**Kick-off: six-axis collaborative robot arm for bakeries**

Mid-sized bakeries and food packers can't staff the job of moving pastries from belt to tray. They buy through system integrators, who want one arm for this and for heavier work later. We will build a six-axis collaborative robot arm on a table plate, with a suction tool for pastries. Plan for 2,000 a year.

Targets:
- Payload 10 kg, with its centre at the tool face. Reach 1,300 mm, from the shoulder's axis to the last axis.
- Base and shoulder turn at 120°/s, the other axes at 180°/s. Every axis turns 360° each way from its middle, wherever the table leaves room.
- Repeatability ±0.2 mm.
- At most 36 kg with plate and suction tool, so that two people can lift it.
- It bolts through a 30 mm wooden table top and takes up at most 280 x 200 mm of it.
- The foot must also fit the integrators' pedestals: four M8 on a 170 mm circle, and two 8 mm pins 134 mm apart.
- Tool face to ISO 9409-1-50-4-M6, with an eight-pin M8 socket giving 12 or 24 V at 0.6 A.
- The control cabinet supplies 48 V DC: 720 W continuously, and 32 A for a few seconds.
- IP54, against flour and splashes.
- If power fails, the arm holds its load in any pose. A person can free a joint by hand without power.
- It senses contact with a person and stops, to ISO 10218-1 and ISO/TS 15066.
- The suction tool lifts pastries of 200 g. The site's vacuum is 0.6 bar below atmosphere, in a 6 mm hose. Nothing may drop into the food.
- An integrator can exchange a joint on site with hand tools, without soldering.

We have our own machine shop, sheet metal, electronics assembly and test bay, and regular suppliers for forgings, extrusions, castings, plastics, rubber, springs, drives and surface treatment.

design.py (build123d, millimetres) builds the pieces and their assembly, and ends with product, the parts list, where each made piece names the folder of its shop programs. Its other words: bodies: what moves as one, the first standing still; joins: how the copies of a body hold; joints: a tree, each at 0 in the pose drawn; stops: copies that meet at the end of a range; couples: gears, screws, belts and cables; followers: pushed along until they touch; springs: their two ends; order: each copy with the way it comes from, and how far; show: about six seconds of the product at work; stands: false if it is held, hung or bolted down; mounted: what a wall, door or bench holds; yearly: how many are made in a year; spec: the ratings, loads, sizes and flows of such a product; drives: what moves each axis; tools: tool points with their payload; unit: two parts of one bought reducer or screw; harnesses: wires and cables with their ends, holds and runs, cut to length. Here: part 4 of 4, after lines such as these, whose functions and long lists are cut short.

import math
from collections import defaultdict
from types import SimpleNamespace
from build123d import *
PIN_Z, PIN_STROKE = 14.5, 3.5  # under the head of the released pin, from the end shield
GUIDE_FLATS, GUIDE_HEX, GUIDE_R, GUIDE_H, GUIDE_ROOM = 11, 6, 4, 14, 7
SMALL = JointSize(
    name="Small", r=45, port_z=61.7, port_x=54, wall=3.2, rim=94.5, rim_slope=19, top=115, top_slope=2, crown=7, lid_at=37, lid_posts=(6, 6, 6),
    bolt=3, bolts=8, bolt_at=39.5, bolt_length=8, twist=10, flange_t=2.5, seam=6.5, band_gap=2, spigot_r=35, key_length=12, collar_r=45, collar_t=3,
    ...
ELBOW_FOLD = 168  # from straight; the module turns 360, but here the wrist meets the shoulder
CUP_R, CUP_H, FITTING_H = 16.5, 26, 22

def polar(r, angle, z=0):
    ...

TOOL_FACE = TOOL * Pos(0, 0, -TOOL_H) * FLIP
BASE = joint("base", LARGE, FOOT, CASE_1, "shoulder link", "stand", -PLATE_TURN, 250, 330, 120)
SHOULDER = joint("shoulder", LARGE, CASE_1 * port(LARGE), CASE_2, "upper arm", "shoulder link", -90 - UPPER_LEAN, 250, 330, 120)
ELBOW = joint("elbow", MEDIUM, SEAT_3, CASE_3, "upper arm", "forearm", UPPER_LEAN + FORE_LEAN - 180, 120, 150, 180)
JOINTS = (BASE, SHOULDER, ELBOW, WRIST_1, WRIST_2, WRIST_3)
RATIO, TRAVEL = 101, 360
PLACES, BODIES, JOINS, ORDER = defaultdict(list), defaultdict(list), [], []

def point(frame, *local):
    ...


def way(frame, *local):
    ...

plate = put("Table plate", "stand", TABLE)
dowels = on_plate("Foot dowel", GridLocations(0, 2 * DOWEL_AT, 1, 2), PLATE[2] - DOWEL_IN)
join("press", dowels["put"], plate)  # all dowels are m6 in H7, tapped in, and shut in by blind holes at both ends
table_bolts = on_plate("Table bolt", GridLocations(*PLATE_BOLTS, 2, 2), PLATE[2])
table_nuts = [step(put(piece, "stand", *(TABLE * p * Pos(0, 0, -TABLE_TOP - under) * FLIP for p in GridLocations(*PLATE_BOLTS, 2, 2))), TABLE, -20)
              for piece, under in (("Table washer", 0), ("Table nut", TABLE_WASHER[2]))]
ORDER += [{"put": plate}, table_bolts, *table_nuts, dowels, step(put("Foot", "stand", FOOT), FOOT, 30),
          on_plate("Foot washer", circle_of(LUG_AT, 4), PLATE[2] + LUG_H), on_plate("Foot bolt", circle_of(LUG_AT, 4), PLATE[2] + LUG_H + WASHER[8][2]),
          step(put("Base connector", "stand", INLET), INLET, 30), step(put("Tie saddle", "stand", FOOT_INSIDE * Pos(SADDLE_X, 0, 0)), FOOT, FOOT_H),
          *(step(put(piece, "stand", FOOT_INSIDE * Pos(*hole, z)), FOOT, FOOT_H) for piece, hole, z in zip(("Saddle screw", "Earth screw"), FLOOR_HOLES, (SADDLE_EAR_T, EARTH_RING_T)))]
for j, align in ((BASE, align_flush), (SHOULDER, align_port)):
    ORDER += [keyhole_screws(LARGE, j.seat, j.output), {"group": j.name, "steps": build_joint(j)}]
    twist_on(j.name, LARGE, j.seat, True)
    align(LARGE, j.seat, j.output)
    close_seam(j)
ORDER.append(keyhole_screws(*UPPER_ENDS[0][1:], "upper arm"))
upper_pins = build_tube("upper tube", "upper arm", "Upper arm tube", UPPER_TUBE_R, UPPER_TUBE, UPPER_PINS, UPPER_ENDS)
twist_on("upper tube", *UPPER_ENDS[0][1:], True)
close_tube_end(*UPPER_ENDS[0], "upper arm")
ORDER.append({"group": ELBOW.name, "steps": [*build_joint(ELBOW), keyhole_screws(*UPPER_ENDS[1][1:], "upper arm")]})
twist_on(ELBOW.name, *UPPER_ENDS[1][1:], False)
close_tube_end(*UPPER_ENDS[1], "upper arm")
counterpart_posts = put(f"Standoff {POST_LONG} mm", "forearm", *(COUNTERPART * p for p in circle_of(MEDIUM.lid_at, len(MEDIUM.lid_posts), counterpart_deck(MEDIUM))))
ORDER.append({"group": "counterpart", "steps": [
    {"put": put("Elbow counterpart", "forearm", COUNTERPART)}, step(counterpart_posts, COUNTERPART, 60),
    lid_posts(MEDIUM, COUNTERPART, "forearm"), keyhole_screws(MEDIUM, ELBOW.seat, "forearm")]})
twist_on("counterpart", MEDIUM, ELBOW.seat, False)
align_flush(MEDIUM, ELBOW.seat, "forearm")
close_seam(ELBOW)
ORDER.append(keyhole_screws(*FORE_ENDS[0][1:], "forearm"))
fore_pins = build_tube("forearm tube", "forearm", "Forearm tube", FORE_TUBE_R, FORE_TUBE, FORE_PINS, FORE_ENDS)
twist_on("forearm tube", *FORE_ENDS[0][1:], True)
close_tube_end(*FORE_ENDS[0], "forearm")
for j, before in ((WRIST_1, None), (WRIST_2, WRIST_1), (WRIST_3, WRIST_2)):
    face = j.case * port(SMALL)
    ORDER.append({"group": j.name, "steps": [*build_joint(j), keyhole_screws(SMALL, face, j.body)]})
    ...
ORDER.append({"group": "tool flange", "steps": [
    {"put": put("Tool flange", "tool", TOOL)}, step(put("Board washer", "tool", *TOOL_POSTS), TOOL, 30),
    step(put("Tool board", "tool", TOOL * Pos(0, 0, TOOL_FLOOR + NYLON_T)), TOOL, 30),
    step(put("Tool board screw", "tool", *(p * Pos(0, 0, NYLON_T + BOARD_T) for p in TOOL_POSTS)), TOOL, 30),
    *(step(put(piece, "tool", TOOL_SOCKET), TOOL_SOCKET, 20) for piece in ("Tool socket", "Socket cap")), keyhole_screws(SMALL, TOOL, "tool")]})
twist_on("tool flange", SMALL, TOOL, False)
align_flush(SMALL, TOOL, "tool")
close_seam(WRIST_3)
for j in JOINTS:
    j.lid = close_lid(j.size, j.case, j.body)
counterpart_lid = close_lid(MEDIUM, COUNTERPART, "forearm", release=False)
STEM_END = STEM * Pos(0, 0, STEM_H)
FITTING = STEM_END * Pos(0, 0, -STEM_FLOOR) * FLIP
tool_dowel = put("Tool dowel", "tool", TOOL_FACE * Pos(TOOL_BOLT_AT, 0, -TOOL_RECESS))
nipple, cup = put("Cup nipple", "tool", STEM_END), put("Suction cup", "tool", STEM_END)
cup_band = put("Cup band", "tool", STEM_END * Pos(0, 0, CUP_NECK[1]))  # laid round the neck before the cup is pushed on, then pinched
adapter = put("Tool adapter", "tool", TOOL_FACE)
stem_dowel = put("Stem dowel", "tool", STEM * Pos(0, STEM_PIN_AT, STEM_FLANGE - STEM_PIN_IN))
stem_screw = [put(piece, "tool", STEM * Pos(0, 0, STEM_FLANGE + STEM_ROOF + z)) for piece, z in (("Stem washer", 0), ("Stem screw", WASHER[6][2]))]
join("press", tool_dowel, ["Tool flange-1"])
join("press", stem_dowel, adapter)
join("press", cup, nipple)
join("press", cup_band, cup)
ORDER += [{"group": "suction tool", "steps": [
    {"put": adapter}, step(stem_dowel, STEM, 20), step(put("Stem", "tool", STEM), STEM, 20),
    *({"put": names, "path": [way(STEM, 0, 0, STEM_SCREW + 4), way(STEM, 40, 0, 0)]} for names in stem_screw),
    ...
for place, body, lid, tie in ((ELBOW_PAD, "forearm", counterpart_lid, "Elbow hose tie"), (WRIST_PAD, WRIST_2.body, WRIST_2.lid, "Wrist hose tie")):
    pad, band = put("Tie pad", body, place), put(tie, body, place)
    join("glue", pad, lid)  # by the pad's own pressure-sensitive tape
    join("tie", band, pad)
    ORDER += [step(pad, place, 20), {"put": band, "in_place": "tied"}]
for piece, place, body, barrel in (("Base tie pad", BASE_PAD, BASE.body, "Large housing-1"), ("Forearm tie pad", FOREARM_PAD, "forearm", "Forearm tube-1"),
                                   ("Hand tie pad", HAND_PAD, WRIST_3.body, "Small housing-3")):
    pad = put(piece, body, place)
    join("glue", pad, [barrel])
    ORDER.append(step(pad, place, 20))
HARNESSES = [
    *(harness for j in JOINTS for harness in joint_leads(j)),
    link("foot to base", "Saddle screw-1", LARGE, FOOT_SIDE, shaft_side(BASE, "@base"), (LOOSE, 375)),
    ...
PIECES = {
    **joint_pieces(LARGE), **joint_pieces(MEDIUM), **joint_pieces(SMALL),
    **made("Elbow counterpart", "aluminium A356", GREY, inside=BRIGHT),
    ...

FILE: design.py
def hinges(j):
    """The axis, its motor, its solenoid and brake pin, and the star that slips before the gear is overloaded. Base and shoulder turn their own housings; the others turn what follows."""
    on, moves = (j.output, j.body) if j in (BASE, SHOULDER) else (j.body, j.output)
    axis = {"at": point(j.case), "axis": way(j.case, 0, 0, -1 if j.size is SMALL else 1)}
    lift = {"at": pin_point(j, PIN_Z), "axis": way(j.case, 0, 0, 1)}
    travel = ELBOW_FOLD if j is ELBOW else TRAVEL
    return [{"name": j.name, "type": "hinge", "on": on, "moves": moves, **axis, "range": [round(-travel - j.angle, 1), round(travel - j.angle, 1)]},
            {"name": j.rotor, "type": "hinge", "on": j.body, "moves": j.rotor, **axis},
            # only its current holds the pin down; without it the spring lifts the pin between the star's arms
            {"name": j.release, "type": "slide", "on": j.body, "moves": j.release, **lift, "range": [0, PIN_STROKE], "holds_by": j.solenoid + j.plunger},
            {"name": j.pin, "type": "slide", "on": j.body, "moves": j.pin, **lift, "range": [0, PIN_STROKE]},
            {"name": j.clutch, "type": "hinge", "on": j.rotor, "moves": j.clutch, **axis, "holds_by": j.linings[:1] + j.star}]


def pin_point(j, z):
    return point(j.case, polar(j.size.pin_at, j.size.pin_angle, j.size.deck + z))

product = {
    "name": "Six-axis collaborative robot arm, 10 kg",
    "yearly": 2000,
    "pieces": PIECES,
    "bodies": dict(BODIES),
    "joins": JOINS,
    "joints": [hinges(j)[k] for k in range(5) for j in JOINTS],
    "couples": [{"follows": j.rotor, "drive": j.name, "ratio": -RATIO if j in (BASE, SHOULDER) else RATIO, "between": j.cam + j.spline, "unit": True} for j in JOINTS],
    "springs": [{"copy": j.spring[0], "from": [j.body, pin_point(j, GUIDE_HEX)], "to": [j.pin, pin_point(j, PIN_Z)]} for j in JOINTS],
    "followers": [{"joint": j.pin, "between": j.brake_pin + j.plunger, "toward": 1} for j in JOINTS],
    "stops": [{"joint": j.release, "at": end, "between": j.plunger + j.solenoid} for j in JOINTS for end in (0, PIN_STROKE)],
    "drives": [{"joint": j.name, "by": j.stator + j.magnets, "rated": j.rated, "peak": j.peak, "speed": j.speed, "brake": True} for j in JOINTS],
    "tools": [{"on": "Tool flange-1", "at": point(TOOL_FACE), "payload_kg": 10}],
    "harnesses": HARNESSES,
    "order": ORDER,
    "show": [
        {"move": {"shoulder": -4, "elbow": 28, "wrist 1": -24, "wrist 3": -180}, "seconds": 1.3},
        {"move": {"base": 60, "wrist 2": 30, "wrist 3": 0}, "seconds": 1.3},
        {"move": {"shoulder": -24, "elbow": 50, "wrist 1": -26, "wrist 2": 0, "wrist 3": 180}, "seconds": 1.3},
        {"move": {"shoulder": -4, "elbow": 28, "wrist 1": -24}, "seconds": 0.7},
        {"move": {"base": 0, "wrist 3": 0}, "seconds": 1.3},
        {"move": {"shoulder": 0, "elbow": 0, "wrist 1": 0}, "seconds": 0.8}],
    "stands": False,
    "mounted": plate + table_bolts["put"] + table_nuts[0]["put"],
    "spec": {"grams": 31500, "volts": 48, "watts": 720, "ip": 54, "mates": [["Tool flange-1", "PCD 50"], ["Foot-1", "PCD 170"]],
             "flows": [{"of": "air", "bar": 0.6, "in": point(STEM_END, 0, 0, 8), "out": point(FITTING, 0, 0, FITTING_H - 2), "bore": 3}]},  # 0.6 bar of vacuum, not of pressure
}
